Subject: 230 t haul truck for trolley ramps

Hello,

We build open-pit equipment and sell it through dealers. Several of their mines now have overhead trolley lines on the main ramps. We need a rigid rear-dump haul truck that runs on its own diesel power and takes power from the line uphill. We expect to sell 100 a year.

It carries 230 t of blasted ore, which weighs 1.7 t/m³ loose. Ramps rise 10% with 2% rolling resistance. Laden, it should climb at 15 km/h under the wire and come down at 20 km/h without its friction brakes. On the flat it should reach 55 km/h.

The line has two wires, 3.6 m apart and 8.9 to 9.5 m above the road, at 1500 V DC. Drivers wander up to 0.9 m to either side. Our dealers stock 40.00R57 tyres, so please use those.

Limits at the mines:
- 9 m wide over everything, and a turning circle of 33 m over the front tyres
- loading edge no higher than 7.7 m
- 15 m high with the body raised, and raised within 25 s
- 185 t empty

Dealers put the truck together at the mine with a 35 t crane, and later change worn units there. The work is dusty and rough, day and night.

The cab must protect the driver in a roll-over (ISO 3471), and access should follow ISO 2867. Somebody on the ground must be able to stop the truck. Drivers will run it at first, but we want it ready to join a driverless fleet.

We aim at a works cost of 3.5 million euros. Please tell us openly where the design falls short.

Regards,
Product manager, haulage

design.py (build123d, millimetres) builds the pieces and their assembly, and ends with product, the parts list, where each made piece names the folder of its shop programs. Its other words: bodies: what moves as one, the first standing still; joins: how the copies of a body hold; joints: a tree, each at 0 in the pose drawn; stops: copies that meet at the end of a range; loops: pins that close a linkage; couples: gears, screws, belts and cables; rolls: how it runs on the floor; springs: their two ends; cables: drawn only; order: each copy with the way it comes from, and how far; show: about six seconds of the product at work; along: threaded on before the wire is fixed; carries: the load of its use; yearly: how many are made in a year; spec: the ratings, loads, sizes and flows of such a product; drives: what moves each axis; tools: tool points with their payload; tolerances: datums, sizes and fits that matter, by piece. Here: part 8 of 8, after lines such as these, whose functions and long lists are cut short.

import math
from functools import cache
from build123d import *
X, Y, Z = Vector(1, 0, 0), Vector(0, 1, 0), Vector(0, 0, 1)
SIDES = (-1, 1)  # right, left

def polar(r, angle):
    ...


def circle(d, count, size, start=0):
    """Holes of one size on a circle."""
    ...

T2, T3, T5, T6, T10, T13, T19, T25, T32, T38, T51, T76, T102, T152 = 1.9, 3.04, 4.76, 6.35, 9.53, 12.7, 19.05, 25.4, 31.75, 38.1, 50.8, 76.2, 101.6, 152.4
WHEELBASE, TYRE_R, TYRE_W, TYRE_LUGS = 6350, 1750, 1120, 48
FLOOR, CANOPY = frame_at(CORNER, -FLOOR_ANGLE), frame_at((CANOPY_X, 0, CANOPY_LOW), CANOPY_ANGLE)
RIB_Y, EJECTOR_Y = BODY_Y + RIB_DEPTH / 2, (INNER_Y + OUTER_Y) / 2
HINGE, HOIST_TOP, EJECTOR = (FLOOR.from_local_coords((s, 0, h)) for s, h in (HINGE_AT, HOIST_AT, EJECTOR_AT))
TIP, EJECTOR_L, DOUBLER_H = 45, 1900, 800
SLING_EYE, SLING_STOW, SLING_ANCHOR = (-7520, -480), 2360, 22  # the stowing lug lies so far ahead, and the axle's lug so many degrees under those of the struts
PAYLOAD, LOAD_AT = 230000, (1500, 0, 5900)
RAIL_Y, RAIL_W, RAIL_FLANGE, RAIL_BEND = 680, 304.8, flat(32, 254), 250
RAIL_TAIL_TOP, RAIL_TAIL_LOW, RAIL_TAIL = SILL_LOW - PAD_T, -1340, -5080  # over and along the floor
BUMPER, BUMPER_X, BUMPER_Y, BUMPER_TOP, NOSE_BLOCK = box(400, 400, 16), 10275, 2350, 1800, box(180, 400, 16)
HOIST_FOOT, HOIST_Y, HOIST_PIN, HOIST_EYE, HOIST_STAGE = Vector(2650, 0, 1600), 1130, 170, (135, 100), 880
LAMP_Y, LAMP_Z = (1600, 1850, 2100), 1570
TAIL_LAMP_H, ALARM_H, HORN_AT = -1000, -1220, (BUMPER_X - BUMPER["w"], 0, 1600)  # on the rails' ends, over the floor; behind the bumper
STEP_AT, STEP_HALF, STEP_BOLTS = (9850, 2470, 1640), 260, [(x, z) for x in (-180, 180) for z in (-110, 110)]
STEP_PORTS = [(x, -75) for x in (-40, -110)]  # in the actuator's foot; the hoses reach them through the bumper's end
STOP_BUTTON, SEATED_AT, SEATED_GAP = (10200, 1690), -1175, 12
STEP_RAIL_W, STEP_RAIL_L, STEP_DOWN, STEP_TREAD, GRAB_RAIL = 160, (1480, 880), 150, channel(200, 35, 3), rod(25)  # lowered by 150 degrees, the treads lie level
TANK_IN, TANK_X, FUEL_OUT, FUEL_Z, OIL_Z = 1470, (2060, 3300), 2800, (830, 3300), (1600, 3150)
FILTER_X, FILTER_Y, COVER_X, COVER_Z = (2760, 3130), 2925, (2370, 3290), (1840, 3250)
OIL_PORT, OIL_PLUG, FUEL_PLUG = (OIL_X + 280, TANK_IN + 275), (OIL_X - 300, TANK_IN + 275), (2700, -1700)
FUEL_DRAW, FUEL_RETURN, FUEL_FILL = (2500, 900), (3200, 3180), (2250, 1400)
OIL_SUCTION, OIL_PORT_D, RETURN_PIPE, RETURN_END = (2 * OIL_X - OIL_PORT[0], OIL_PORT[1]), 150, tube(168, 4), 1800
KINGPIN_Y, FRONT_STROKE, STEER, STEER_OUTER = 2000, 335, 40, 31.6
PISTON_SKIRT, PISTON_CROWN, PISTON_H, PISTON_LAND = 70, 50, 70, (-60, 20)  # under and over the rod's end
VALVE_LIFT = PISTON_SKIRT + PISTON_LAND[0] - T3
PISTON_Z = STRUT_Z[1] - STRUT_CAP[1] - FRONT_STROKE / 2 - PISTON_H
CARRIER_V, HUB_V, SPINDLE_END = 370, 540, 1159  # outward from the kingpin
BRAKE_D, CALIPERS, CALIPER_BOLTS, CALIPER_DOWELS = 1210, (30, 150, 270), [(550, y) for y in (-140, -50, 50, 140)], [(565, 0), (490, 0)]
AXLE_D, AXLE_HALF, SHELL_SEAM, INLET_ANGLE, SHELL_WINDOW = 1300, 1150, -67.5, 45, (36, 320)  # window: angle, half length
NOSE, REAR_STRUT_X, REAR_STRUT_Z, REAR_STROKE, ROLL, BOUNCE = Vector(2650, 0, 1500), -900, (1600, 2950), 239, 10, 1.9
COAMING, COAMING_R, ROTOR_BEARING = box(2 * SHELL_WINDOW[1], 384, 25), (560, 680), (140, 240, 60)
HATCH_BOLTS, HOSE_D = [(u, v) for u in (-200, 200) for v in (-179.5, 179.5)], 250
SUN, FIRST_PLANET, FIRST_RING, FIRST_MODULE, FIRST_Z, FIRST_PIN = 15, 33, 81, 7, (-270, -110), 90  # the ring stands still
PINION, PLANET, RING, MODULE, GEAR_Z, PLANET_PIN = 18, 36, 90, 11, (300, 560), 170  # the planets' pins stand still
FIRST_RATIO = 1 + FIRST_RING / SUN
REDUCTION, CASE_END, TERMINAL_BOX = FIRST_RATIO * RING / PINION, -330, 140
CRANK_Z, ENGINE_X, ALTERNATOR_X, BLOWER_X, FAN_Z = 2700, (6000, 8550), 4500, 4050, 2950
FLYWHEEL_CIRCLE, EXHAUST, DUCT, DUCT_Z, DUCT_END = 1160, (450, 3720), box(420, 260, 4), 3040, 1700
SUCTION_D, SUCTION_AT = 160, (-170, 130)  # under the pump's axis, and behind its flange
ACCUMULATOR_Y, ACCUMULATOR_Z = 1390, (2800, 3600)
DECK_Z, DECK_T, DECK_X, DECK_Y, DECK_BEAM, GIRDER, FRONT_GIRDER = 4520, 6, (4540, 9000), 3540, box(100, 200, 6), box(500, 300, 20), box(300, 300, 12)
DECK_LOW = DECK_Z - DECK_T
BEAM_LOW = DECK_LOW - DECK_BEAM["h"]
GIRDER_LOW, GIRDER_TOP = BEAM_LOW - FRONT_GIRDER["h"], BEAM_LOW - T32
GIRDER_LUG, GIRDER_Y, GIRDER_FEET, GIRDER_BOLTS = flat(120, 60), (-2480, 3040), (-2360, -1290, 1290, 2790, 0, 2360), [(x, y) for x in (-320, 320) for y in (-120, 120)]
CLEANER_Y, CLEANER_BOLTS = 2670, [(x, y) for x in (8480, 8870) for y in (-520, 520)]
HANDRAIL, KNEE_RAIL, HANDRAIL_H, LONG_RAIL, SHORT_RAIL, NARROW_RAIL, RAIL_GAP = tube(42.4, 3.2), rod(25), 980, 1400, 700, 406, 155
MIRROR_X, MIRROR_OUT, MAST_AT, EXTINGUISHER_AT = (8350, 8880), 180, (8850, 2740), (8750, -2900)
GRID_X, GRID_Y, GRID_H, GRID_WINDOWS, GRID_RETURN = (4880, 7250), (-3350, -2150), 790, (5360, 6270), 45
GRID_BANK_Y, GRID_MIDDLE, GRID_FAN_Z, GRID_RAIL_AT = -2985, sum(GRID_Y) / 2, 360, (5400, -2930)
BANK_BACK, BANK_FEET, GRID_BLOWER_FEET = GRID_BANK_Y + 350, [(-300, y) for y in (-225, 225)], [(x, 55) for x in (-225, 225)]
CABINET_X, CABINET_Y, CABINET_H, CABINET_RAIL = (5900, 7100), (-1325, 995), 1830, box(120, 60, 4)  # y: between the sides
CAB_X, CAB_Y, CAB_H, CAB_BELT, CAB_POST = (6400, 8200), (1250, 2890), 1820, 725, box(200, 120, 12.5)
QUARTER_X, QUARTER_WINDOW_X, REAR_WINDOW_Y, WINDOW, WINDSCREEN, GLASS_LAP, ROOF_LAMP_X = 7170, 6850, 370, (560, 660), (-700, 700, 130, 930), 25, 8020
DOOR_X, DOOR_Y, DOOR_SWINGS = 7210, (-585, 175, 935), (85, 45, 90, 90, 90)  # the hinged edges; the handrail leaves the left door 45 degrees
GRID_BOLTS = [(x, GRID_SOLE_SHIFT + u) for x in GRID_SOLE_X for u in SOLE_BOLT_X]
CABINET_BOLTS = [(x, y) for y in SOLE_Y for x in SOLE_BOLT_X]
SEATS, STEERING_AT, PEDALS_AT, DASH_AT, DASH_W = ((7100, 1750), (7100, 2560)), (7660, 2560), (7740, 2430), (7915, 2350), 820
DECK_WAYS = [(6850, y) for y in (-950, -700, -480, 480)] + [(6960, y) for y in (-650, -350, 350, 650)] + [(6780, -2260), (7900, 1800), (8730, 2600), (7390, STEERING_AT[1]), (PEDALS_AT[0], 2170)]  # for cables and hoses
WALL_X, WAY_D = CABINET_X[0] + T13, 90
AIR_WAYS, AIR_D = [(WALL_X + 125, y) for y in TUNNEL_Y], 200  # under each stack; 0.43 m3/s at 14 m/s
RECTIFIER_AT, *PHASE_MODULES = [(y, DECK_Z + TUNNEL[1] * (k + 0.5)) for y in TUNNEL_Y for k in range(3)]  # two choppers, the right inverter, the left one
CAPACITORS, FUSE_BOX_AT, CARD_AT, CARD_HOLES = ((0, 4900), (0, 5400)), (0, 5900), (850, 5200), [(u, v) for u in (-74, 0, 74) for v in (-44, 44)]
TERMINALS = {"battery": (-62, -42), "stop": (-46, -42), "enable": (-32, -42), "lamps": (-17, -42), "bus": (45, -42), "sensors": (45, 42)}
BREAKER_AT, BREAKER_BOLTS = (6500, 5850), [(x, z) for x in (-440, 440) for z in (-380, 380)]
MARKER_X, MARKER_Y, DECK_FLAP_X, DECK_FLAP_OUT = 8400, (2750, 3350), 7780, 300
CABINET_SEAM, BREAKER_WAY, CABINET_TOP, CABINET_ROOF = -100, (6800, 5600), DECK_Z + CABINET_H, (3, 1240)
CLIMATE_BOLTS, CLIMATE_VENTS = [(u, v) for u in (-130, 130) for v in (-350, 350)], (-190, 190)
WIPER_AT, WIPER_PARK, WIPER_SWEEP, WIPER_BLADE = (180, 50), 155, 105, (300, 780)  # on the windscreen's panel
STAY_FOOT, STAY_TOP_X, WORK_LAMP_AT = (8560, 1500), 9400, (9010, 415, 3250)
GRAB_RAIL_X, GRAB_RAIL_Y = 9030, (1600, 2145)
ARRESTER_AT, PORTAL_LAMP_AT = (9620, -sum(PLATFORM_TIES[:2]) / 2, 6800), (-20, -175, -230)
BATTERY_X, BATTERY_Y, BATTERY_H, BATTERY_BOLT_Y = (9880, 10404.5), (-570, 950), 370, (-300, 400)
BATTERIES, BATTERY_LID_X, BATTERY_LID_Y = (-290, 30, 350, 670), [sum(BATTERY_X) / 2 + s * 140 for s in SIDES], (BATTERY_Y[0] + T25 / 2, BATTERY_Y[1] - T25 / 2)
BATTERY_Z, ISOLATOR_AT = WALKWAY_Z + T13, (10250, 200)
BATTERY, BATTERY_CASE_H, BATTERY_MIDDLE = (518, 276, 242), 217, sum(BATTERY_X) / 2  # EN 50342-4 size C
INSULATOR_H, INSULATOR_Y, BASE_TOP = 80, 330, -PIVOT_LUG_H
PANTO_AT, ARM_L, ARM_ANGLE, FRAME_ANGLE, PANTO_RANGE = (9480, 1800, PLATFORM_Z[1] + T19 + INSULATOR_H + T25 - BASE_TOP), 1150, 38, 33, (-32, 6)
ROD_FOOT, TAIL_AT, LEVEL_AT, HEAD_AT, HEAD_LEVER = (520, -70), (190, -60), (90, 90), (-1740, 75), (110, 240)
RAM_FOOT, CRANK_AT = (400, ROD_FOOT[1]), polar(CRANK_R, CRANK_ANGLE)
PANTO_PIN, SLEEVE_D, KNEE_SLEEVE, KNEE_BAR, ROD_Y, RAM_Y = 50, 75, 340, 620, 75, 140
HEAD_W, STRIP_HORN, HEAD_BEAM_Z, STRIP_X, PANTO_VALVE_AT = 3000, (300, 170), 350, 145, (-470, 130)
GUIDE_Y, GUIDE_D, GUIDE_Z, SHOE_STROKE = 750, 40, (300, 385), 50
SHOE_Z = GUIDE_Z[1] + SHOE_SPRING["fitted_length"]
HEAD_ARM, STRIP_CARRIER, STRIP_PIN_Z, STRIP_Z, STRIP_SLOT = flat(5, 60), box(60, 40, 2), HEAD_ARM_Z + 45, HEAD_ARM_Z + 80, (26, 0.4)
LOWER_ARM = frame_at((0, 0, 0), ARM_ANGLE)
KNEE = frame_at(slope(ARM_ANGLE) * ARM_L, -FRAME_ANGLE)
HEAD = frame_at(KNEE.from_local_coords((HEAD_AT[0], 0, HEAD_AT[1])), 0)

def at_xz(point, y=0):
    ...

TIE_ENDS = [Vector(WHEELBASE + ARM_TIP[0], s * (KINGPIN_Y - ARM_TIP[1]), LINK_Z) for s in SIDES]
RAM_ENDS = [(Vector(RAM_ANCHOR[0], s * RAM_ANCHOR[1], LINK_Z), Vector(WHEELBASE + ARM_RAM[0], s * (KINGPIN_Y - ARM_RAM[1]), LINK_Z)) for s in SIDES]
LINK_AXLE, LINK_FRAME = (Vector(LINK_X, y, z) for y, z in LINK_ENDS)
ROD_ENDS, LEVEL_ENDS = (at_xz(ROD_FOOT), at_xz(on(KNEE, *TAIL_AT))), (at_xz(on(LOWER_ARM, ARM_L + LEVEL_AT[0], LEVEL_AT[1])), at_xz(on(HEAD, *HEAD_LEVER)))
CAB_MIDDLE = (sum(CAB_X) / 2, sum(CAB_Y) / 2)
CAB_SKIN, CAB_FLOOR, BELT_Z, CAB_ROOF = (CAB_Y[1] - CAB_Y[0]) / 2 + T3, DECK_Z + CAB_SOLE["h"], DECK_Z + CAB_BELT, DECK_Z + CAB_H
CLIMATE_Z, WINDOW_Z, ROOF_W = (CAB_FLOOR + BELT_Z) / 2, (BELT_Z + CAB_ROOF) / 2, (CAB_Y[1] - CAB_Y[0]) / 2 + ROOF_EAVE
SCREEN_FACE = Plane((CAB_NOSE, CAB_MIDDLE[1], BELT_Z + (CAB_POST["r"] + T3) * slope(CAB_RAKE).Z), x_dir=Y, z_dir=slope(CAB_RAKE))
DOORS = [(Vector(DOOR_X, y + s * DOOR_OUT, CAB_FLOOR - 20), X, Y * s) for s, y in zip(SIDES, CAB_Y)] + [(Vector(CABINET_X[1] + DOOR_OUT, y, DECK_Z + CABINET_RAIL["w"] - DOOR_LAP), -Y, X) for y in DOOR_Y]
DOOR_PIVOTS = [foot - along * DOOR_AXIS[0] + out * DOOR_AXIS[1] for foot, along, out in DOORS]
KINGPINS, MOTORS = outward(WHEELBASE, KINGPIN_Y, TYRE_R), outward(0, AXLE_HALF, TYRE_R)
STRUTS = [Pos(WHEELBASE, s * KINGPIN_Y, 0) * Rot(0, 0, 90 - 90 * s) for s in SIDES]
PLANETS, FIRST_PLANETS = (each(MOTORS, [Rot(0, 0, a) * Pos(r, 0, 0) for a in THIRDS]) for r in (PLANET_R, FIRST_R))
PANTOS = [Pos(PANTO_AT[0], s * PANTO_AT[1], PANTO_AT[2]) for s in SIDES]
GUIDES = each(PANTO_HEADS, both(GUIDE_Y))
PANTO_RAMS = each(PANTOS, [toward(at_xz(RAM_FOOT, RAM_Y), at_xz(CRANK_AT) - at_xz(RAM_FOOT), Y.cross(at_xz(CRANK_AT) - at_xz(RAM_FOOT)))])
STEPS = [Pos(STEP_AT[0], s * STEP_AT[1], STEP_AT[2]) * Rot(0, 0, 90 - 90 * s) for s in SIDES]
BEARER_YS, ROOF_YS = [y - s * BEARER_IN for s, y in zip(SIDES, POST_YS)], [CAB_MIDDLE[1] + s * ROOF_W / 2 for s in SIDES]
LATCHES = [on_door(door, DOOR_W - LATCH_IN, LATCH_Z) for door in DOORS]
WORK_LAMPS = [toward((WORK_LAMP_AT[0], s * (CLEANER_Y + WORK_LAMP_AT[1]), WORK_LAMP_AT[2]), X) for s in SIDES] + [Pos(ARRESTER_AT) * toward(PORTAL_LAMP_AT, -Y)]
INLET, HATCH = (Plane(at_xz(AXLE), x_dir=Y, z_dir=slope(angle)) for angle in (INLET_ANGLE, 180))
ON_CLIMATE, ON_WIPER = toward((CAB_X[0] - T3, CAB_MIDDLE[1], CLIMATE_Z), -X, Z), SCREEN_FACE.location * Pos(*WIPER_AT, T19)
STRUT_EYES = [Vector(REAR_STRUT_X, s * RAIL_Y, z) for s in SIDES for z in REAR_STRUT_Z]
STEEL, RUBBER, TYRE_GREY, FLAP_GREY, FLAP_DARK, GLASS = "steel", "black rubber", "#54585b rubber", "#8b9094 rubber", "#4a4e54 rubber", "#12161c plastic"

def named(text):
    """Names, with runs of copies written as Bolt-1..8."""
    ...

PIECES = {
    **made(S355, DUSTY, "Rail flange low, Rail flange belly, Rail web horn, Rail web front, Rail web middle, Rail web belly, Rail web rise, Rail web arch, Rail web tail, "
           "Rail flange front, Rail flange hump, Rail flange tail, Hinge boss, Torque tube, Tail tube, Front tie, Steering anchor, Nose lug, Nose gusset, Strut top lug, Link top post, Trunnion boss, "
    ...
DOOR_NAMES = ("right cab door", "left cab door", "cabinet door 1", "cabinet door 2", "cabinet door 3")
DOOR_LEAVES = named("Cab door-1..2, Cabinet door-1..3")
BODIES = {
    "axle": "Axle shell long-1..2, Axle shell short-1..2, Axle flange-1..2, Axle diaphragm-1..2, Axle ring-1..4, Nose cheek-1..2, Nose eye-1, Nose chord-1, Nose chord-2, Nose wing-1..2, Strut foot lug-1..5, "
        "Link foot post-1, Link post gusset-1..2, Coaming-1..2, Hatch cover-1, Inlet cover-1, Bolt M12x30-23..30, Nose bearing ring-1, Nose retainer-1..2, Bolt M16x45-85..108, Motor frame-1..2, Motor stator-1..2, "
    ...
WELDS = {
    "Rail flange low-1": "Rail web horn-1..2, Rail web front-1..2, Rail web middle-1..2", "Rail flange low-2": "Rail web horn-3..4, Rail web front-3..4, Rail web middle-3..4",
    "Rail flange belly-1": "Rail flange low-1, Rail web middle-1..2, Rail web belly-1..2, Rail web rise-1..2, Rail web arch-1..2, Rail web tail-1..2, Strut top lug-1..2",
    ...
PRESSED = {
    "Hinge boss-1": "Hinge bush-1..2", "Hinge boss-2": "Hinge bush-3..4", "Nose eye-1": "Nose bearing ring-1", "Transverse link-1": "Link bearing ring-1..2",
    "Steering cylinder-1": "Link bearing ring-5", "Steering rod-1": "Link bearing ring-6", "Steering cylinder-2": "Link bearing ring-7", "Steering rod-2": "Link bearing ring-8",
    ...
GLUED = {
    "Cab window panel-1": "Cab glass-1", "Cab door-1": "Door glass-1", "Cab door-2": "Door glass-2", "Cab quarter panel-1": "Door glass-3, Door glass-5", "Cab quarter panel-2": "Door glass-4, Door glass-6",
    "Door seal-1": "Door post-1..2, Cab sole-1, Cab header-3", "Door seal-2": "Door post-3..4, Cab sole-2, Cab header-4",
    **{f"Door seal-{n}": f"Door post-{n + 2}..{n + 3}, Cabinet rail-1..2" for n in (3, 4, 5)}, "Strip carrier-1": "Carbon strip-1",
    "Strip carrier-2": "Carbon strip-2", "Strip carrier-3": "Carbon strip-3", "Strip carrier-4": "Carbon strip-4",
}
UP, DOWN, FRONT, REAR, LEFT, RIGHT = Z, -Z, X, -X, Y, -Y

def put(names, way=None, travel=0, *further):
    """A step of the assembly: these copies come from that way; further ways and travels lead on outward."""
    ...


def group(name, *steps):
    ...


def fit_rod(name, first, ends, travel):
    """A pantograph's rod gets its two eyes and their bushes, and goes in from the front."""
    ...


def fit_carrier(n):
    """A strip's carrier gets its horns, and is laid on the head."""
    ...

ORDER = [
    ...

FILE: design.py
    group("left pantograph",
        group("left pantograph base",
            put("Pantograph base-2"), put("Pivot lug-3..4", UP, 200), put("Rod lug-7..12", UP, 200)),
        put("@left pantograph base"), put("Pantograph valve-2", UP, 250),
        group("left lower arm",
            group("left lower arm weldment",
                put("Lower arm-2"), put("Knee sleeve-6", LEFT, 250), put("Knee sleeve-2", LEFT, 350), put("Crank-3..4", LEFT, 100), put("Levelling lug-3..4", UP, 100)),
            put("@left lower arm weldment"), put("Pivot bearing-3, Pivot bearing-11", RIGHT, 50), put("Pivot bearing-4, Pivot bearing-12", LEFT, 50)),
        put("@left lower arm", UP, 250), put("Knee pin-6", RIGHT, 600),
        group("left upper frame",
            put("Knee bar-2"), put("Knee cheek-3..4", UP, 100), put("Tail lug-5..8", DOWN, 50), put("Upper tube-3..4", UP, 1050), put("Knee web-2", KNEE.z_dir, 1200), put("Top bar-2", UP, 100), put("Head lug-3..4", UP, 150)),
        put("@left upper frame", UP, 350),
        group("left head",
            group("left head frame",
                put("Knee sleeve-4"), put("Head post-3..4", LEFT, 250), put("Head beam-2", UP, 50), put("Shoe guide-3, Shoe plunger-3", UP, 100), put("Shoe guide-4, Shoe plunger-4", UP, 250)),
            put("@left head frame"), put("Pivot bearing-7", RIGHT, 50), put("Pivot bearing-8", LEFT, 50),
            put("Shoe spring-3..4", UP, 150), put("Shoe buffer-3..4", UP, 50), put("Head arm-3..4", UP, 50), put("Bolt M12x16-3..4", UP, 100),
            *fit_carrier(3), *fit_carrier(4),
            put("Clevis pin-21, Clevis pin-23", FRONT, 50, UP, 100), put("Clevis pin-22, Clevis pin-24", REAR, 50, UP, 100), put("Pantograph pin cap-29..32", UP, 100),
            put("Bolt M12x30-121, Bolt M12x30-123", REAR, 50), put("Bolt M12x30-122, Bolt M12x30-124", FRONT, 50), put("Carbon strip-3..4", UP, 50)),
        put("@left head", UP, 150), put("Knee pin-3..4", RIGHT, 1750), put("Pantograph pin cap-4..5", LEFT, 1350), put("Pantograph pin cap-6", REAR, 250), put("Bolt M12x30-4..6", LEFT, 1450),
        *fit_rod("Coupling rod-3", 5, ROD_ENDS, 750), *fit_rod("Coupling rod-4", 7, ROD_ENDS, 750), *fit_rod("Levelling rod-2", 11, LEVEL_ENDS, 1600),
        put("Pantograph cylinder-2, Pantograph piston rod-2", UP, 100, FRONT, 1100),
        put("Clevis pin-13, Clevis pin-15", LEFT, 50, FRONT, 750), put("Clevis pin-14, Clevis pin-16", RIGHT, 50, FRONT, 750), put("Clevis pin-17..18", RIGHT, 50, FRONT, 1650),
        put("Clevis pin-19", RIGHT, 1700), put("Clevis pin-20", RIGHT, 50, UP, 2300), put("Pantograph pin cap-21..28", FRONT, 1650),
        put("Bolt M12x30-113, Bolt M12x30-115", RIGHT, 1500), put("Bolt M12x30-114, Bolt M12x30-116, Bolt M12x30-119..120", LEFT, 1500), put("Bolt M12x30-117..118", LEFT, 50, FRONT, 1650)),
    put("@left pantograph", UP, 2550), put("Bolt M16x45-9..10, Bolt M16x45-13", UP, 50, FRONT, 1900),
    put("Bolt M16x45-11..12, Bolt M16x45-15..16", UP, 50, FRONT, 1000), put("Bolt M16x45-14", UP, 50, LEFT, 1750),
]


def joint(kind, name, base, at, axis, span=None, moves=None, **more):
    return {"name": name, "type": kind, "on": base, "moves": moves or name, "at": list(at), "axis": list(axis), **({"range": span} if span else {}), **more}


def loop(first, second, at, axis=Y, **more):
    return {"between": [first, second], "at": list(at), "axis": list(axis), **more}


def gearing(follows, driver, ratio, *between):
    return {"follows": follows, "drive": driver, "ratio": ratio, "between": list(between), "unit": True}


def drive(name, fixed, moving, rated, peak, speed, brake=True):
    return {"joint": name, "by": [fixed, moving], "rated": rated, "peak": peak, "speed": speed, "brake": brake}


JOINTS = [
    joint("hinge", "hoist", "frame", HINGE, -Y, [0, TIP], "dump body"),
    # "load": the nitrogen in the struts carries the truck. The transverse link leaves the axle only bounce and roll; its swing sideways has the range of the bounce
    joint("ball", "axle", "frame", NOSE, X, {"tilt": [-BOUNCE, BOUNCE], "lean": [-BOUNCE, BOUNCE], "turn": [-ROLL, ROLL]}, holds_by="load"),
    joint("ball", "transverse link", "frame", LINK_FRAME, (LINK_AXLE - LINK_FRAME).normalized()),
    joint("hinge", "wiper", "frame", ON_WIPER.position, -SCREEN_FACE.z_dir, [0, WIPER_SWEEP]),
]
LOOPS = [loop("transverse link", "axle", LINK_AXLE, type="ball"), loop("tie rod", "left knuckle", TIE_ENDS[1], type="ball")]
COUPLES, SPRINGS, STOPS = [], [], []
for n, (name, (foot, along, out), pivot, swing, latch) in enumerate(zip(DOOR_NAMES, DOORS, DOOR_PIVOTS, DOOR_SWINGS, LATCHES), 1):
    hinge = [f"Door hinge pin-{2 * n}", f"Door hinge socket-{2 * n}"]
    JOINTS += [joint("hinge", name, "frame", pivot, along.cross(out), [0, swing], holds_by=hinge, after={f"{name} latch": 90}),
               joint("hinge", f"{name} latch", name, latch.position, along.cross(Z), [0, 90], holds_by=[f"Latch housing-{n}", f"Latch handle-{n}"])]
    STOPS += [{"joint": name, "at": 0, "between": [f"Door frame-{n}", f"Door seal-{n}"]}, {"joint": name, "at": swing, "between": [DOOR_LEAVES[n - 1], f"Door stop-{n}"] if n < 3 else hinge}]
# Hoist and steering have two cylinders each, of which one is named; the hoist's torque is that of its first stage, 5.1e6 in the last, and its speed the mean of all three; a hydraulic drive's brake is its holding valve
DRIVES = [drive("hoist", "Hoist barrel-1", "Hoist first stage-1", 9.5e6, 10.8e6, 2.1), drive("right strut.turn", "Steering cylinder-1", "Steering rod-1", 2.2e5, 2.6e5, 15),
          drive("wiper", "Wiper motor-1", "Wiper arm-1", 15, 40, 140)]
for k, (s, side) in enumerate(zip(SIDES, ("right", "left"))):
    n, panto, hub, kingpin = k + 1, PANTOS[k].position, MOTORS[k].position, KINGPINS[k].position
    ram_way, hoist_way, lift_way = (RAM_ENDS[k][1] - RAM_ENDS[k][0]).normalized(), (HOIST_TOP - HOIST_FOOT).normalized(), (at_xz(CRANK_AT) - at_xz(RAM_FOOT)).normalized()
    hoist_foot, stages = HOIST_FOOT + Y * s * HOIST_Y, [f"{side} {part}" for part in ("hoist barrel", "first stage", "second stage", "hoist rod")]
    JOINTS += [
        joint("turn-slide", f"{side} strut", "frame", kingpin, Z, {"slide": [-FRONT_STROKE / 2, FRONT_STROKE / 2], "turn": sorted((s * STEER, -s * STEER_OUTER))}, f"{side} knuckle", holds_by="load"),
        joint("hinge", f"{side} front wheel", f"{side} knuckle", kingpin, Y),
        joint("turn-slide", f"{side} valve ring", f"{side} knuckle", STRUTS[k].position + Z * (PISTON_Z - PISTON_SKIRT), Z, {"slide": [0, VALVE_LIFT]}, holds_by="load"),
        joint("ball", f"{side} steering barrel", "frame", RAM_ENDS[k][0], ram_way),
        joint("slide", f"{side} steering rod", f"{side} steering barrel", RAM_ENDS[k][0], ram_way),
        joint("hinge", f"{side} rear wheel", "axle", hub, Y),
        joint("hinge", f"{side} rotor", "axle", hub, Y),
        *[joint("hinge", f"{side} planet {p + 1}", "axle", PLANETS[3 * k + p].position, Y) for p in range(3)],
        joint("hinge", f"{side} carrier", "axle", hub, Y),
        *[joint("hinge", f"{side} first planet {p + 1}", f"{side} carrier", FIRST_PLANETS[3 * k + p].position, Y) for p in range(3)],
        joint("ball", f"{side} strut barrel", "axle", STRUT_EYES[2 * k], Z),
        joint("slide", f"{side} strut rod", f"{side} strut barrel", STRUT_EYES[2 * k], Z, [-REAR_STROKE / 2, REAR_STROKE / 2], holds_by="load"),
        joint("ball", stages[0], "frame", hoist_foot, hoist_way),
        *[joint("slide", inner, outer, hoist_foot, hoist_way) for outer, inner in zip(stages, stages[1:])],
        joint("ball", f"{side} ejector", "dump body", EJECTOR + Y * s * EJECTOR_Y, Y, slack=True),
        joint("hinge", f"{side} step", "frame", STEPS[k].position, X * -s, [0, 180]),
        joint("hinge", f"{side} pantograph", "frame", panto, -Y, list(PANTO_RANGE), f"{side} lower arm"),
        joint("hinge", f"{side} upper frame", f"{side} lower arm", panto + KNEE.origin, Y),
        joint("hinge", f"{side} head", f"{side} upper frame", panto + HEAD.origin, Y),
        *[joint("slide", f"{side} plunger {p + 1}", f"{side} head", GUIDES[2 * k + p].position + Z * SHOE_Z, Z, [-SHOE_STROKE, 0]) for p in (0, 1)],
        *[joint("hinge", f"{side} strip {p}", f"{side} plunger 1", GUIDES[2 * k].position + (w * STRIP_X, 0, STRIP_PIN_Z), X) for p, w in enumerate(SIDES, 1)],
        *[joint("hinge", f"{side} coupling rod {p}", "frame", panto + ROD_ENDS[0] + Y * w * ROD_Y, Y) for p, w in enumerate(SIDES, 1)],
        joint("hinge", f"{side} levelling rod", f"{side} lower arm", panto + LEVEL_ENDS[0], Y),
        joint("hinge", f"{side} pantograph barrel", "frame", panto + at_xz(RAM_FOOT, RAM_Y), Y),
        joint("slide", f"{side} pantograph rod", f"{side} pantograph barrel", panto + at_xz(RAM_FOOT, RAM_Y), lift_way),
    ]
    LOOPS += [
        loop(f"{side} steering rod", f"{side} knuckle", RAM_ENDS[k][1], type="ball"),
        loop(f"{side} strut rod", "frame", STRUT_EYES[2 * k + 1], type="ball"),
        loop(stages[-1], "dump body", HOIST_TOP + Y * s * HOIST_Y, type="ball"),
        *[loop(f"{side} coupling rod {p}", f"{side} upper frame", panto + ROD_ENDS[1] + Y * w * ROD_Y) for p, w in enumerate(SIDES, 1)],
        *[loop(f"{side} strip {p}", f"{side} plunger 2", GUIDES[2 * k + 1].position + (w * STRIP_X, 0, STRIP_PIN_Z), X, type="slot", along=list(Y)) for p, w in enumerate(SIDES, 1)],
        loop(f"{side} levelling rod", f"{side} head", panto + LEVEL_ENDS[1]),
        loop(f"{side} pantograph rod", f"{side} lower arm", panto + at_xz(CRANK_AT, RAM_Y)),
    ]
    COUPLES += [
        *[gearing(f"{side} planet {p}", f"{side} rear wheel", RING / PLANET, f"Planet-{3 * k + p}", f"Ring gear-{n}") for p in (1, 2, 3)],
        gearing(f"{side} carrier", f"{side} planet 1", -PLANET / PINION, f"Planet carrier-{n}", f"Planet-{3 * k + 1}"),
        *[gearing(f"{side} first planet {p}", f"{side} carrier", -FIRST_RING / FIRST_PLANET, f"First planet-{3 * k + p}", f"Planet carrier-{n}") for p in (1, 2, 3)],
        gearing(f"{side} rotor", f"{side} first planet 1", -FIRST_RATIO * FIRST_PLANET / FIRST_RING, f"Motor rotor-{n}", f"First planet-{3 * k + 1}"),
    ]
    STOPS += [{"joint": f"{side} plunger {p}", "at": at, "between": [f"Shoe plunger-{2 * k + p}", f"Shoe guide-{2 * k + p}"]} for p in (1, 2) for at in (-SHOE_STROKE, 0)]
    STOPS += [{"joint": f"{side} valve ring.slide", "at": at, "between": [f"Valve ring-{n}", f"{seat}-{n}"]} for at, seat in ((0, "Rebound collar"), (VALVE_LIFT, "Strut piston"))]
    SPRINGS += [{"copy": f"Shoe spring-{g + 1}", "from": [f"{side} head", list(GUIDES[g].position + Z * GUIDE_Z[1])], "to": [f"{side} plunger {g % 2 + 1}", list(GUIDES[g].position + Z * SHOE_Z)]} for g in (2 * k, 2 * k + 1)]
    DRIVES += [
        drive(f"{side} rear wheel", f"Motor stator-{n}", f"Motor rotor-{n}", 15e3 * REDUCTION, 24e3 * REDUCTION, 588),
        drive(f"{side} pantograph", f"Pantograph cylinder-{n}", f"Pantograph piston rod-{n}", 4900, 5500, 8, brake=False),
        drive(f"{side} step", f"Step actuator-{n}", f"Step shaft-{n}", 1200, 1500, 20),
    ]
JOINTS += [joint("ball", "tie rod", "right knuckle", TIE_ENDS[0], Y)]


def way(*corners, body="frame", side=1, shift=(0, 0, 0)):
    """Corners of a cable's run on one body; side -1 is its mirror image on the right."""
    return [(body, Vector(x, side * y, z) + Vector(shift)) for x, y, z in corners]


def cable(d, corners, finish=RUBBER):
    """Straight between its corners, and bent round each with about four diameters of radius. Towards a corner on no body it hangs in a free loop."""
    points = [point for body, point in corners]
    legs = [b - a for a, b in zip(points, points[1:])]
    through = [(corners[0][0], points[0], legs[0])]
    for (body, point), before, after in zip(corners[1:], legs, legs[1:]):
        reach = min(max(4 * d, 100) * math.tan(math.radians(before.get_angle(after) / 2)) + d, *[leg.length * (0.95 if leg is legs[0] or leg is legs[-1] else 0.48) for leg in (before, after)])
        through += [(body, point - before.normalized() * reach, before), (body, point + after.normalized() * reach, after)] if body else []
    through.append((corners[-1][0], points[-1], legs[-1]))
    return {"d": d, "finish": finish, "through": [[body, list(point), list(heading.normalized())] for body, point, heading in through]}


def terminal(name, pole=0):
    """Out of a screw terminal of the interface card."""
    y, z = CARD_AT[0] + TERMINALS[name][0] + pole * (-5 if name == "sensors" else 5), CARD_AT[1] + TERMINALS[name][1]
    return way((WALL_X + 31, y, z), (WALL_X + 500, y, z))


def outlet(n):
    """Out of the fuse box."""
    return way(*[(WALL_X + x, FUSE_BOX_AT[0] - 165 + 12 * n, FUSE_BOX_AT[1] - 100) for x in (160, 600)])


def through_deck(start, y, dx=0, dy=0):
    """From a terminal down through a grommet."""
    return start + way(*[(DECK_WAYS[4][0] + 0.7 * dx, y + 0.7 * dy, z) for z in (5000, 4410)])


def into_axle(s, y, v):
    """Square through a slot of the inlet cover."""
    return way(*[INLET.from_local_coords((y, v, r)) for r in (950, 330)], body="axle", side=s)


def to_axle(s, y, z):
    """Over the deck girder, down behind the alternator, beside the air duct and into the axle."""
    return way((5800, y, 4375 + z / 2), (4480 - z, y, 4150), (4480 - z, y + 80, 3330 + z), (3950, y + 80, 3300 + z), (3600, y + 30, 3120 + z), (1500, y + 30, 3120 + z), (1150, y - 80, 2500 + z), side=s) + into_axle(s, y - 80, z)


def to_bumper(s, d):
    """Down beside the engine, under the outrigger and forward."""
    return way((7150, 1020, 4150), (7150, 1020, 2500), (8400, 900, 1340), (9300, 900, 1340), side=s, shift=(0, s * d, 0))


def along_tail(s, *corners):
    """Corners along and over the floor of the seated body, on the frame."""
    return way(*[FLOOR.from_local_coords(corner) for corner in corners], side=s)


def oil(port, s):
    """From a port of the valve block down beside the left rail, and for the right side across under the frame."""
    x, y = 3500 + 30 * port, 25 * port - 125
    return way(VALVE + (150, y, 100 + 35 * s), (x, VALVE.Y + y, VALVE.Z + 100 + 35 * s), (x, 1000, 2000 + 35 * s), (x, 1000, 1300 + 20 * s), *[(x, -950, 1280)] * (s < 0))


def to_ram(n, s):
    """Down in front of the steering cylinder, clear of the tie rod, and into the port at its cap (0) or at its gland (1)."""
    anchor, along = RAM_ENDS[1][0], (RAM_ENDS[1][1] - RAM_ENDS[1][0]).normalized()
    ahead, port, lane = along.cross(Z), anchor + along * (220, 880)[n], 350 + 50 * n
    run = [*[anchor + along * 330 + ahead * 220] * n, port + ahead * 220, port + ahead * 93]
    return way((6000, lane, 1520), side=s) + way((6300, lane, 1750), body=None, side=s) + way(*run, body=f"{('right', 'left')[s > 0]} steering barrel", side=s)


def from_cab(n, port, *corners):
    """From a port in the cab down through the deck, over the girder and the silencer, and into the side of the valve block."""
    (x, y, z), lane, inlet = corners[-1], 1630 + 30 * n, VALVE + (105 - 70 * (n // 2), 150, 70 + 70 * (n % 2))
    return way(port, *corners, (x, y, 4250), (7050, lane, 4250), (6750, lane, 4340), (5950, lane, 4340), (5650, lane, 4250), (4420, lane, 4250), (4420, lane, 3400), (3500, lane + 400, inlet.Z), (inlet.X, lane + 400, inlet.Z), inlet)


# Supply rails
# 1500 V DC link, floating: 1300 A from the alternator through the rectifier's fuses, or 1600 A from the pantographs through the line breaker, which precharges the capacitors.
#   Each wheel motor, 1100 kW and 700 A at peak, has three phase modules, three cables of 300 mm2 and an earth core. Two braids carry the current past each joint of a pantograph.
#   Each resistor bank, 1000 A, has a chopper module of its own; its blower hangs on a tap of the bank, and moves 5 m3/s. Straps earth cabinet and grid to the frame; each pole has a surge arrester.
# 24 V from four batteries, two strings of two, through the isolator: 500 A to the engine's starter and charger, and through its 125 A fuse to the fuse box.
#   The fuse box feeds the lamps and sounders, 30 A, through its relays; the climate unit, 50 A; the wiper, 5 A; the card, 3 A; and, in one cable with the CAN bus, dash, engine, exciter, valve block, radar and radio.
#   The dash reads stalks and accelerator, and over the bus works the relays of stop, retard, turn and reversing lamps, alarm, horn and wiper.
#   The card reads the four speed sensors and the two seated switches in series, and works the lamp relay.
#   The three stop buttons lie in series in the fuse box. Their loop drops the card's relay K1: that opens the line breaker, blocks the gates, lets the springs apply the parking brakes and opens the stop valve, through which the accumulators apply the service brakes.
# Oil at 170 bar from the hoist pump and 190 from the steering pump, through the valve block to hoists, and to steering, brakes, steps and pantographs; the hoses to the pantographs don't conduct.
#   Steering wheel and treadle need no current, only the stop valve does, to keep the service brakes off: four hoses each join the steering unit and the treadle to their amplifier and relay valves, and the accumulators feed them if the pumps stop.
#   Each wheel motor has one hose that applies its service calipers and one that releases its parking caliper.
# Air from the alternator's blower cools the wheel motors, and with 1.3 m3/s the three stacks of heat sinks in the cabinet: 25 K at 40 kW.
# A control cable has all its cores in one sheath and ends at one terminal; lugs, hose fittings, clips and the trim on the edges of other holes than the deck's are left out
WAY_X, ORANGE, EARTH, BRAID = DECK_WAYS[0][0], "#7a3c14 rubber", "#6f8f2a rubber", "copper"
TERMINAL_X, BATTERY_TOP, VALVE = WALL_X + 420, BATTERY_Z + BATTERY[2], Vector(*OIL_PORT, OIL_Z[1] + T19)
CASE_Y, CHAIN_Z, LUG_BOLT_Z = AXLE_HALF + CASE_END, [DECK_Z + z for z in (150, 450, 750)], GIRDER_TOP - GIRDER_LUG["h"] - 15
ISOLATOR = Vector(ISOLATOR_AT[0], BATTERY_Y[1] + 35, BATTERY_Z + ISOLATOR_AT[1])
DASH_SIDE, VENT_Y, ROOF_STUD = DASH_AT[1] - DASH_W / 2, [CAB_MIDDLE[1] + v for v in CLIMATE_VENTS], CAB_ROOF + T5 - 8
CABLES = []
for k, (d, u, v) in enumerate(((-36, -11, -19), (0, 22, 0), (36, -11, 19))):
    x, y = 5300 + 3 * d, DECK_WAYS[1][1]
    CABLES += [cable(38, way((x, -150, 3420), (x, -150, 4400), (x, y + 1.1 * d, 4400), (6450, y + 1.1 * d, 4350), *[(WAY_X + u, y + v, z) for z in (4350, RECTIFIER_AT[1] - 80)], *[(x, RECTIFIER_AT[0] + 110 * (k - 1), RECTIFIER_AT[1] - 80) for x in (6560, TERMINAL_X)]), ORANGE)]
    for s, (y, z) in zip(SIDES, (PHASE_MODULES[2 + k], PHASE_MODULES[5 + k])):
        CABLES += [cable(34, way((TERMINAL_X, y, z - 90), (WAY_X + u, y + s * v, z - 90), (WAY_X + u, y + s * v, 4350), (6300, s * (300 + d), 4350)) + to_axle(s, 300 + d, 0) + way((2 * d, 480, 1980), (2 * d, CASE_Y - TERMINAL_BOX, 1980), body="axle", side=s), ORANGE)]

for k, s in enumerate(SIDES):
    pole, link_x, chopper, bank_end = 120 * s, 6530 + 60 * k, PHASE_MODULES[k], GRID_WINDOWS[k] + 370
    CABLES += [
        cable(44, way(*[(x, RECTIFIER_AT[0] + 110 * s, RECTIFIER_AT[1] + 80) for x in (TERMINAL_X, link_x + 120)], *[(x, pole, CAPACITORS[0][1]) for x in (link_x + 120, WALL_X + 350)]), ORANGE),
        cable(36, way(*[(x, pole, CAPACITORS[n][1]) for x, n in ((WALL_X + 350, 0), (6470, 0), (6470, 1), (WALL_X + 350, 1))]), ORANGE),
        *[cable(d, way(*[(x, pole, CAPACITORS[z > 5000][1]) for x in (WALL_X + 350, link_x)], (link_x, y + 90 * s, z - 90), (TERMINAL_X, y + 90 * s, z - 90)), ORANGE) for (y, z), d in zip(PHASE_MODULES, [34] * 2 + [28] * 6)],
        cable(44, way(*[(BREAKER_WAY[0], y, BREAKER_WAY[1] + 30 * s) for y in (CABINET_Y[0] - T5, -1100)], *[(x, pole, CAPACITORS[1][1]) for x in (6720, WALL_X + 350)]), ORANGE),
        *[cable(34, way(*[(x, chopper[0] + 90 * n, chopper[1] - 90) for x in (TERMINAL_X, WAY_X + 17 * s)], *[(WAY_X + 17 * s, -950 + v, z) for z in (4800, 4220 - v)], *[(6780 + 17 * s, -2260 - v, z) for z in (4220 - v, 5190 + 40 * s - s * v)],
                        *[(bank_end + 130 + v, -2330 - v, 5190 + 40 * s + v)] * (1 - k), *[(x, GRID_BANK_Y + 4 * v, 5050 - 3 * s * v) for x in (bank_end + 130 + v, bank_end)]), ORANGE) for n, v in enumerate((-17, 17))],
        *[cable(16, way(*[(x, y, DECK_Z + GRID_FAN_Z + z) for x, y in ((bank_end, BANK_BACK - 80), (bank_end + 60, BANK_BACK - 80), (bank_end + 60, BANK_BACK + 300), (GRID_WINDOWS[k] + 128, BANK_BACK + 300))]), ORANGE) for z in (-20, 20)],
        cable(44, way((9150, s * PANTO_AT[1] + 90, PANTO_AT[2] + BASE_TOP - T25), (9150, s * PANTO_AT[1] + 90, 6700), *[(8850, 1890, 6700), (8850, -1760, 6700)] * k, (8520, -1720 - 60 * k, 4900), (8200, -1720 - 60 * k, 4600), (6700 - 300 * k, -1480 - 60 * k, 4600), (6700 - 300 * k, -1480 - 60 * k, BREAKER_AT[1] - 500))),
        cable(16, way(*[(9560, s * PANTO_AT[1] - 100, z) for z in (PANTO_AT[2] + BASE_TOP - T25, 6700)], (9560, ARRESTER_AT[1] + 175 * s, 6700))),
        # Batteries 1 and 2 are one string and 3 and 4 the other; 2 and 4 stand the other way round, so that their links lie at the front and both poles at the rear
        cable(20, way(*[(BATTERY_MIDDLE - 160, BATTERIES[2 + k], BATTERY_TOP + z) for z in (0, 80)], *[(9980 + 11 * s, y, BATTERY_Z + z) for y, z in ((820, 300), (1060, 270))], ISOLATOR + (-70, 0, 30 * s))),
        cable(20, way(ISOLATOR + (20 * s, 0, -70), ISOLATOR + (20 * s, 0, -150), (10000, 1560, 1900 + 22 * s), (9850, 1640, 2400 + 22 * s), (9500, 1640, 2400 + 22 * s), (8980, 1640, 2400 + 22 * s), (8960, 1450, 2400 + 22 * s), (8400, 1000, 2450 + 22 * s), (8300, 500, 2440 + 22 * s))),
        cable(10, way(ISOLATOR + (20 * s, 0, 70), ISOLATOR + (20 * s, 0, 200), (9900, 1600, 2500 + 20 * s), (8980, 1590, 2500 + 20 * s), (8950, 1530, 2900), (8800, 1300, 3800 + 20 * s), (7200, 700, 4250 + 20 * s)) + through_deck(outlet(k), 650, -30, 10 * s)[::-1]),
        *[cable(4, terminal(name, k) + outlet(2 + 2 * n + k)[::-1]) for n, name in enumerate(("battery", "stop", "lamps"))],
        cable(20, way(*[(BATTERY_MIDDLE + 160, BATTERIES[2 * k + n], BATTERY_TOP + z) for n, z in ((0, 0), (0, 70), (1, 70), (1, 0))])),
        cable(20, way(*[(BATTERY_MIDDLE - 160 + x * s, BATTERIES[k + n], BATTERY_TOP + z) for x, n, z in ((0, 0, 0), (24, 0, 80), (24, 2, 80), (0, 2, 0))])),
    ]
    CABLES += [cable(16, way((WALL_X, 150, 4620), (6700, 150, 4620), (DECK_WAYS[4][0] - 20, 350, 4720), (DECK_WAYS[4][0] - 20, 350, 4410), side=s) + to_axle(s, 330, -45) + way((-130, 480, 1980), (-130, CASE_Y - TERMINAL_BOX, 1980), body="axle", side=s), EARTH)]
    knuckle, side = ("right knuckle", "left knuckle")[k], ("right", "left")[k]
    down_strut = way((6950, 1050, 4150), (6800, 1750, 3700), (6800, 1750, 2600), (6750, 1280, 2050), side=s) + way((6750, 1280, 1550), (6670, 1970, 1550), body=None, side=s)
    CABLES += [
        cable(10, through_deck(terminal("sensors", 4 - k), 350 * s, 40) + to_axle(s, 300, -45) + way((0, 600, 1610), (0, CASE_Y - 20, 1610), body="axle", side=s)),
        cable(10, through_deck(terminal("sensors", 2 - k), 650 * s, 42, -20) + down_strut + way((6670, 1970, 2020), (6630, 2240, 2020), (6600, 2280, 1370), (WHEELBASE, 2280, 1370), (WHEELBASE, KINGPIN_Y + CARRIER_V + T38 - 20, 1370), body=knuckle, side=s)),
        cable(10, through_deck(outlet(8 + k), 650 * s, 45) + to_bumper(s, 0) + way((9500, 1000, 1600), (10050, 1000, 1600), (STOP_BUTTON[0], 2200, STOP_BUTTON[1]), (STOP_BUTTON[0], BUMPER_Y + 1, STOP_BUTTON[1]), side=s)),
        cable(10, through_deck(outlet(10 + k), 650 * s, 42, 20) + to_bumper(s, 14) + way((9500, 1012, 1590), (10100, 1012, 1590), (10100, LAMP_Y[0], LAMP_Z), (BUMPER_X - 16, LAMP_Y[0], LAMP_Z), side=s)),
        *[cable(10, way((BUMPER_X - 16, a, LAMP_Z), (10150, a, LAMP_Z), (10150, b, LAMP_Z), (BUMPER_X - 16, b, LAMP_Z), side=s)) for a, b in zip(LAMP_Y, LAMP_Y[1:])],
        cable(8, through_deck(outlet(12 + k), 650 * s, 30, 33) + way((7000, 750, 4280), (8000, 2000, 4280), (MARKER_X - 100, 3400, 4200), (MARKER_X, DECK_Y + 15, 4200), (MARKER_X, DECK_Y + 15, BEAM_LOW + 50), side=s)),
        cable(8, way((MARKER_X + 50, DECK_Y + 15, BEAM_LOW + 100), (DECK_X[1] + 70, DECK_Y + 60, BEAM_LOW + 100), (DECK_X[1] + 15, MARKER_Y[1] + 50, BEAM_LOW + 100), side=s)),
        cable(8, way(*[(DECK_X[1] + 15, y, BEAM_LOW + 100) for y in (MARKER_Y[1] - 50, MARKER_Y[0] + 50)], side=s)),
        cable(8, way((DECK_X[1] + 15, MARKER_Y[1], BEAM_LOW + 50), *[(WORK_LAMP_AT[0] + 20, y, WORK_LAMP_AT[2]) for y in (MARKER_Y[1], CLEANER_Y + WORK_LAMP_AT[1] + 85)], side=s)),
        cable(12, through_deck(outlet(22 + k), 650 * s, -10, 12) + way((5800, 740, 4450), (4400, 740, 4100), (4400, 740, 3400), (4100, 505, 3330), side=s) + along_tail(s, (-600, 505, -700), (-3000, 505, -1250), *[(RAIL_TAIL - 45, y, h) for y, h in ((505, -1250), (505, TAIL_LAMP_H), (RAIL_Y - 115, TAIL_LAMP_H))])),
        cable(8, along_tail(s, *[(RAIL_TAIL - 20, RAIL_Y, h) for h in (TAIL_LAMP_H - 100, ALARM_H + 45)])),
    ]
    CABLES += [
        *[cable(52, oil(2 * n, s) + way((3370 + 80 * n, 1400 + 50 * s, 1280), (3370 + 80 * n, 1300, 1770 + 500 * n), side=s) + way(HOIST_FOOT + (170 - 45 * n, HOIST_Y, 190 + 450 * n), body=f"{side} hoist barrel", side=s)) for n in (0, 1)],
        *[cable(22, oil(4 + n, s) + way((4200, 700, 1320 - 30 * n), (4500, 350 + 30 * n, 1320 - 30 * n), (4900, 350 + 30 * n, 1520), side=s) + to_ram(n, s)) for n in (0, 1)],
        cable(22, oil(6, s) + way((5800, 1100, 1450), (5930, ACCUMULATOR_Y, 2300), (5930, ACCUMULATOR_Y, 2560), side=s)),
        cable(16, oil(7, s) + way((5600, 1100, 1500), (6030, 1480, 2350), side=s) + way((6030, 1480, 1550), (6070, 2050, 1550), body=None, side=s) + way((6070, 2050, 2020), (5880, 2250, 2020), (5880, KINGPIN_Y + CARRIER_V, 2020), body=knuckle, side=s)),
        cable(16, oil(8, s)[:2] + way((3740, 1000, 3150), (3600, s * 420, 3220), (1500, s * 420, 3220), (1150, s * 165, 2420)) + into_axle(s, 165, -45) + way((130, 600, 1620), (130, CASE_Y, 1620), body="axle", side=s)),
        cable(16, oil(7 + k, 0)[:2] + way((3765, 1000, 3190), (3625, s * 440, 3245), (1500, s * 440, 3245), (1150, s * 192, 2420)) + into_axle(s, 192, -45) + way((-130, 600, 1620), (-130, CASE_Y, 1620), body="axle", side=s)),
        *[cable(12, way(*[(KINGPINS[1] * Pos(*polar(r, a), CARRIER_V + T38 + 30)).position for r, a in ((560, start + 20), (600, start + 45), (600, start + 75), (560, start + 100))], body=knuckle, side=s)) for start in CALIPERS[:2]],
        *[cable(16, oil(9 + n, s) + way((5000, 950, 1340), (5900, 950, 1420), (6900, 950, 1420), (8400, 940 + 20 * n, 1340), (9300, 940 + 20 * n, 1340), (STEP_AT[0] + x, 1700, 1340), *[(STEP_AT[0] + x, y, STEP_AT[2] + z) for y in (2100, BUMPER_Y + T19)], side=s)) for n, (x, z) in enumerate(STEP_PORTS)],
        cable(14, oil(11, s) + way((5000, 980, 1360), (5900, 980, 1450), (6900, 980, 1450), (8400, 1300, 2300), (8500, 1400, 3850), (9000, 1600, 3850), (9645, 1600, 3850), (9645, 1600, 4150), (9645, 670, 4250), (9645, 670, 6500), (9285, 670, 6740), side=s) + way((-195, -60, 6740 - PANTO_AT[2]), (-195, -60, BASE_TOP + 120), (-320, PANTO_VALVE_AT[1], BASE_TOP + 35), (PANTO_VALVE_AT[0] + 45, PANTO_VALVE_AT[1], BASE_TOP + 35), shift=PANTOS[k].position)),
        cable(14, way(*[(PANTO_VALVE_AT[0], y, BASE_TOP + 35) for y in (PANTO_VALVE_AT[1] + 45, 240)], (200, 240, BASE_TOP + 35), shift=PANTOS[k].position) + way(*[(PANTO_RAMS[k] * Pos(0, y, 70)).position for y in (120, 31)], body=f"{side} pantograph barrel")),
        *[cable(22, way(*run, body=f"{side} {first}", side=w, shift=PANTOS[k].position) + way(end, body=second, side=w, shift=PANTOS[k].position), BRAID) for w in SIDES for first, second, *run, end in (
            *[(f"strip {p}", f"{side} head", *[HEAD.from_local_coords((v * x, y, z)) for x, y, z in ((STRIP_X, 600, STRIP_Z - STRIP_CARRIER["w"]), (STRIP_X + 20, 480, HEAD_BEAM_Z - 20), (30, 360, HEAD_BEAM_Z))]) for p, v in enumerate(SIDES, 1)],
            ("head", f"{side} upper frame", HEAD.from_local_coords((-30, 280, HEAD_BEAM_Z)), HEAD.from_local_coords((-160, 280, 60)), KNEE.from_local_coords((HEAD_AT[0] + 80, 280, HEAD_AT[1]))),
            ("upper frame", f"{side} lower arm", KNEE.from_local_coords((TAIL_AT[0], -130, HEAD_AT[1] - 35)), *[LOWER_ARM.from_local_coords((ARM_L - back, y, z)) for back, y, z in ((50, -200, -350), (250, -250, -250), (270, -50, 0))]),
            ("lower arm", "frame", LOWER_ARM.from_local_coords((250 + 40 * w, -50 * w, 0)), (250 + 40 * w, -350 * w, 160), (250 + 40 * w, -350 * w, BASE_TOP)))],
        cable(200, way((8380, CLEANER_Y, 3850), (8040, CLEANER_Y, 3850), (7600, 2020, 3850), (7990, 1100, 3850), (7990, 520, 3850), side=s)),
        cable(125, way((8050, 500, 2650), (8050, 1120, 2650), (8550, 1150, 1960 + 1850 * k), (9050 + 30 * k, 1150, 1960 + 1850 * k), side=s)),
        # Three safety chains, 300 apart, across the head of each ladder and the gap beside it
        *[cable(8, way(*[(GRAB_RAIL_X + NARROW_RAIL, y, z - sag) for y, sag in ((GRAB_RAIL_Y[0] + 21, 0), (sum(GRAB_RAIL_Y) / 2, 20), (GRAB_RAIL_Y[1] - 21, 0))], side=s), STEEL) for z in CHAIN_Z],
        *[cable(8, way((GRAB_RAIL_X, GRAB_RAIL_Y[1] + 21, z), (8990, 2430, z - 20), (8950, 2699, z), side=s), STEEL) for z in CHAIN_Z],
    ]
CABLES += [
    cable(14, through_deck(outlet(14), 650, -32, 30) + way((7000, 800, 4260), (7900, 1800, 4260), (7900, 1800, 4750), (7900, DASH_SIDE, 4750))),
    cable(12, through_deck(outlet(15), -650, -30) + way((6940, -900, 4200), (6930, -1100, 3900), (6930, -1100, 3330), (6930, -850, 3345))),
    cable(12, through_deck(outlet(16), -650, -10, 30) + way((5600, -620, 4460), (5520, -60, 4280), (5520, -100, 3420))),
    cable(14, through_deck(outlet(19), 650, -32, -30) + way((5800, 830, 4450), (4400, 830, 4100), (4400, 830, 3400), (3400, VALVE.Y + 80, 3530), VALVE + (100, 0, 370), VALVE + (100, 0, 270))),
    cable(10, through_deck(outlet(17), 650, 30, 10) + way((7000, 800, 4260), (8250, 2610, 4260), (8380, 2610, 4400), (8730, 2610, 4400), (8730, 2610, 4600), (8730, MAST_AT[1], 4640), (MAST_AT[0] - 30, MAST_AT[1], 4640))),
    cable(10, through_deck(outlet(18), 650, 30, -33) + to_bumper(1, -14) + way((10510, 330, 1310), (10510, 330, 1380))),
    cable(8, terminal("bus", 1) + outlet(20)[::-1]),
    cable(8, through_deck(outlet(24), -650, 10, 10) + to_bumper(-1, -14) + way((9500, -400, 1340), *[(HORN_AT[0] - 20, 0, z) for z in (1340, HORN_AT[2] - 45)])),
    cable(8, through_deck(outlet(25), -650, 10, -12) + way((7000, -1020, 4150), (8000, -1290, 3990), (8500, -1420, 3825), (9000, -1620, 3825), (9645, -1620, 3825), (9645, -1620, 4100), (9645, -645, 4220), (9645, -645, 6170), *[WORK_LAMPS[2].position + (0, -20, z) for z in (-400, -85)])),
    cable(12, through_deck(outlet(26), 650, -5, 40) + way((7000, 830, 4260), (7920, 1820, 4260), (7920, 1820, 4680), (7500, 2080, 4680), (6700, 2080, 4680), *[(x, VENT_Y[0], CLIMATE_Z) for x in (6600, CAB_X[0] - T3)])),
    cable(60, way(*[(x, VENT_Y[1], CLIMATE_Z) for x in (CAB_X[0] - T3, 6650)], *[(x, y, DECK_Z + 280) for x, y in ((6850, 2150), (7420, 2150), (7650, 2000), (DASH_AT[0] - 60, 2000))])),
    cable(8, way(*[(7970, y, z) for y, z in ((DASH_SIDE, DECK_Z + 700), (1430, DECK_Z + 700), (1430, CAB_ROOF - 80))], *[(ROOF_LAMP_X, ROOF_YS[0], z) for z in (CAB_ROOF - 80, ROOF_STUD)])),
    cable(8, way(*[(ROOF_LAMP_X, y, z) for y, z in ((ROOF_YS[0], ROOF_STUD), (ROOF_YS[0], CAB_ROOF - 60), (ROOF_YS[1], CAB_ROOF - 60), (ROOF_YS[1], ROOF_STUD))])),
    cable(8, through_deck(outlet(27), 650, 12, 0) + way((7000, 815, 4260), (8250, 2590, 4260), (8380, 2590, 4400), (8730, 2590, 4400), (8730, 2590, 4600), (8480, ON_WIPER.position.Y, 4600), *[(ON_WIPER * Pos(0, v, 30)).position for v in (-500, -170)])),
    cable(6, terminal("enable") + outlet(21)[::-1]),
    cable(8, way(*[(x, STEERING_AT[1], DECK_Z + 60) for x in (DASH_AT[0] - 60, STEERING_AT[0] + 120)])),
    cable(8, way((DASH_AT[0] - 60, 2220, DECK_Z + 50), (7790, 2220, DECK_Z + 50), (7790, PEDALS_AT[1] - 150, DECK_Z + 50))),
    *[cable(22, from_cab(4 + n, *[(x, STEERING_AT[1] + v, DECK_Z + 130 - u) for x in (STEERING_AT[0] - 120, DECK_WAYS[11][0] + u)])) for n, (u, v, _) in enumerate(circle(45, 4, 0, 45))],
    *[cable(16, from_cab(n, *[(PEDALS_AT[0] + u, y, DECK_Z + 68 - v) for y in (PEDALS_AT[1] - 150, DECK_WAYS[12][1] + v - 6)])) for n, (u, v, _) in enumerate(circle(32, 4, 0, 45))],
    *[cable(12, way((*bolt, DECK_LOW - 10), (*bolt, 4050), (WHEELBASE + x, GIRDER_FEET[n] + y, 4050), (WHEELBASE + x, GIRDER_FEET[n] + y, LUG_BOLT_Z)), EARTH) for bolt, n, (x, y) in ((CABINET_BOLTS[2], 2, GIRDER_BOLTS[0]), (GRID_BOLTS[3], 0, GIRDER_BOLTS[2]))],
    *[cable(AIR_D, way(*[(4220, AIR_D * (n - 1), z) for z in (3220, rise)], (4240, y + math.copysign(60, y), rise + 280), (4550, y + math.copysign(20, y), 4170), (x, y, 4170), (x, y, DECK_Z))) for n, ((x, y), rise) in enumerate(zip(AIR_WAYS, (3450, 3780, 3600)))],
    cable(10, terminal("enable") + way((BREAKER_WAY[0] - 50, -1100, BREAKER_WAY[1]), (BREAKER_WAY[0] - 50, CABINET_Y[0] - T5, BREAKER_WAY[1]))),
    *[cable(8, terminal("enable", 1) + way((WALL_X + 500, y, z + 100), (WALL_X + 380, y, z + 100))) for y, z in PHASE_MODULES],
    cable(8, through_deck(terminal("sensors", 5), 650, -10, -40) + way((5800, 800, 4450), (4400, 800, 4100), (4400, 800, 3400), (3900, 890, 3150), *[FLOOR.from_local_coords((s, y, RAIL_TAIL_TOP + h)) for s, y, h in ((-900, 890, -20), (SEATED_AT, 890, 14), (SEATED_AT, RAIL_Y + 15, 14))])),
    cable(8, way(*[FLOOR.from_local_coords((SEATED_AT, s * (RAIL_Y - 15), RAIL_TAIL_TOP + 14)) for s in SIDES])),
    cable(SUCTION_D, way((*OIL_SUCTION, OIL_Z[0] - T19 - 80), (*OIL_SUCTION, 950), (4200, 0, 950), *[(BLOWER_X - SUCTION_AT[1], 0, z) for z in (2200, CRANK_Z + SUCTION_AT[0])])),
    # The hoist pump and the steering pump each have a pressure hose of their own
    cable(64, way((3690, 130, CRANK_Z), (3690, 420, CRANK_Z), (3300, 420, 1800), (3300, 420, 1230), (3300, 1130, 1230), (3260, 1130, 3300), VALVE + (100, -150, 100))),
    cable(40, way((3410, 130, CRANK_Z), (3410, 330, CRANK_Z), (3235, 330, 2000), (3235, 330, 1160), (3235, 1230, 1160), (3235, 1230, 3150), (VALVE.X, 1400, VALVE.Z + 100), VALVE + (0, -150, 100))),
    cable(25, way((FUEL_DRAW[0], -FUEL_OUT - T25, FUEL_DRAW[1]), (FUEL_DRAW[0], -FILTER_Y, FUEL_DRAW[1]), (FUEL_DRAW[0], -FILTER_Y, 1720), (FILTER_X[0] - 110, -FILTER_Y, 1720))),
    cable(25, way((FILTER_X[0] + 110, -FILTER_Y, 1720), (FILTER_X[1] - 110, -FILTER_Y, 1720))),
    cable(25, way((FILTER_X[1] + 110, -FILTER_Y, 1720), (3370, -FILTER_Y, 1720), (3370, -1700, 1720), (3700, -1000, 1720), (4900, -950, 2480), (5800, -950, 2480), (6000, -720, 2480), (6800, -720, 2480), (7250, -800, 2700), (7250, -625, 2700))),
    cable(25, way((FUEL_RETURN[0], T25 - TANK_IN, FUEL_RETURN[1]), (FUEL_RETURN[0], -1100, FUEL_RETURN[1]), (4900, -950, 2520), (5800, -950, 2520), (6000, -720, 2520), (6800, -720, 2520), (7420, -850, 2780), (7420, -625, 2780))),
    # The body's sling, a wire rope of 650 kN with a shackle at each end, stowed. Its front end is moved to the axle's lug, where the raised body pulls on it with 100 kN
    cable(32, way(*[FLOOR.from_local_coords((SLING_EYE[0] + s, y, SLING_EYE[1] + h)) for s, y, h in ((0, -40, 0), (0, 130, 0), (SLING_STOW / 2, 130, -400), (SLING_STOW, 130, 0), (SLING_STOW, -40, 0))], body="dump body"), STEEL),
    cable(HOSE_D, way((DUCT_END - T6, 0, DUCT_Z), (DUCT_Z - TYRE_R, 0, DUCT_Z)) + way(INLET.from_local_coords((0, 0, COAMING_R[1])), body="axle")),
]

product = {
    "name": "Trolley-assist mining haul truck, 230 t",
    "yearly": 100,
    "pieces": PIECES,
    "bodies": {"frame": [], **{body: named(names) for body, names in BODIES.items()}},
    "joins": [[first, second, how] for how, pairs in (("weld", WELDS), ("press", PRESSED), ("glue", GLUED)) for first, names in pairs.items() for second in named(names)],
    "joints": JOINTS,
    "loops": LOOPS,
    "couples": COUPLES,
    "stops": STOPS,
    "springs": SPRINGS,
    "drives": DRIVES,
    # The front wheels steer and brake, the rear ones drive; the tyres are drawn round, without their flat under load
    "rolls": {"along": [1, 0, 0], "wheels": [["right front wheel", "Tyre-1"], ["left front wheel", "Tyre-2"], ["right rear wheel", "Tyre-3", "Tyre-5"], ["left rear wheel", "Tyre-4", "Tyre-6"]]},
    "tools": [{"on": "Floor plate-3", "at": list(LOAD_AT), "payload_kg": PAYLOAD}],
    "carries": [{"on": named("Floor plate-1..12"), "newtons": 9.81 * PAYLOAD}],
    "tolerances": {"together": [["Front hub", "Brake disc"], ["Knuckle", "Brake carrier"], ["Knuckle", "Steering arm"]]},
    "cables": CABLES,
    "order": ORDER,
    "show": [
        {"move": {"roll": 4000}, "seconds": 1.5},
        {"move": {"roll": 6000, "right pantograph": PANTO_RANGE[0], "left pantograph": PANTO_RANGE[0], "right strut.turn": 25}, "seconds": 1.5},
        {"move": {"right strut.turn": 0, "hoist": TIP}, "seconds": 2},
        {"move": {"hoist": 0, "right step": STEP_DOWN, "left step": STEP_DOWN}, "seconds": 1.5},
    ],
    "spec": {"grams": 168e6},
}
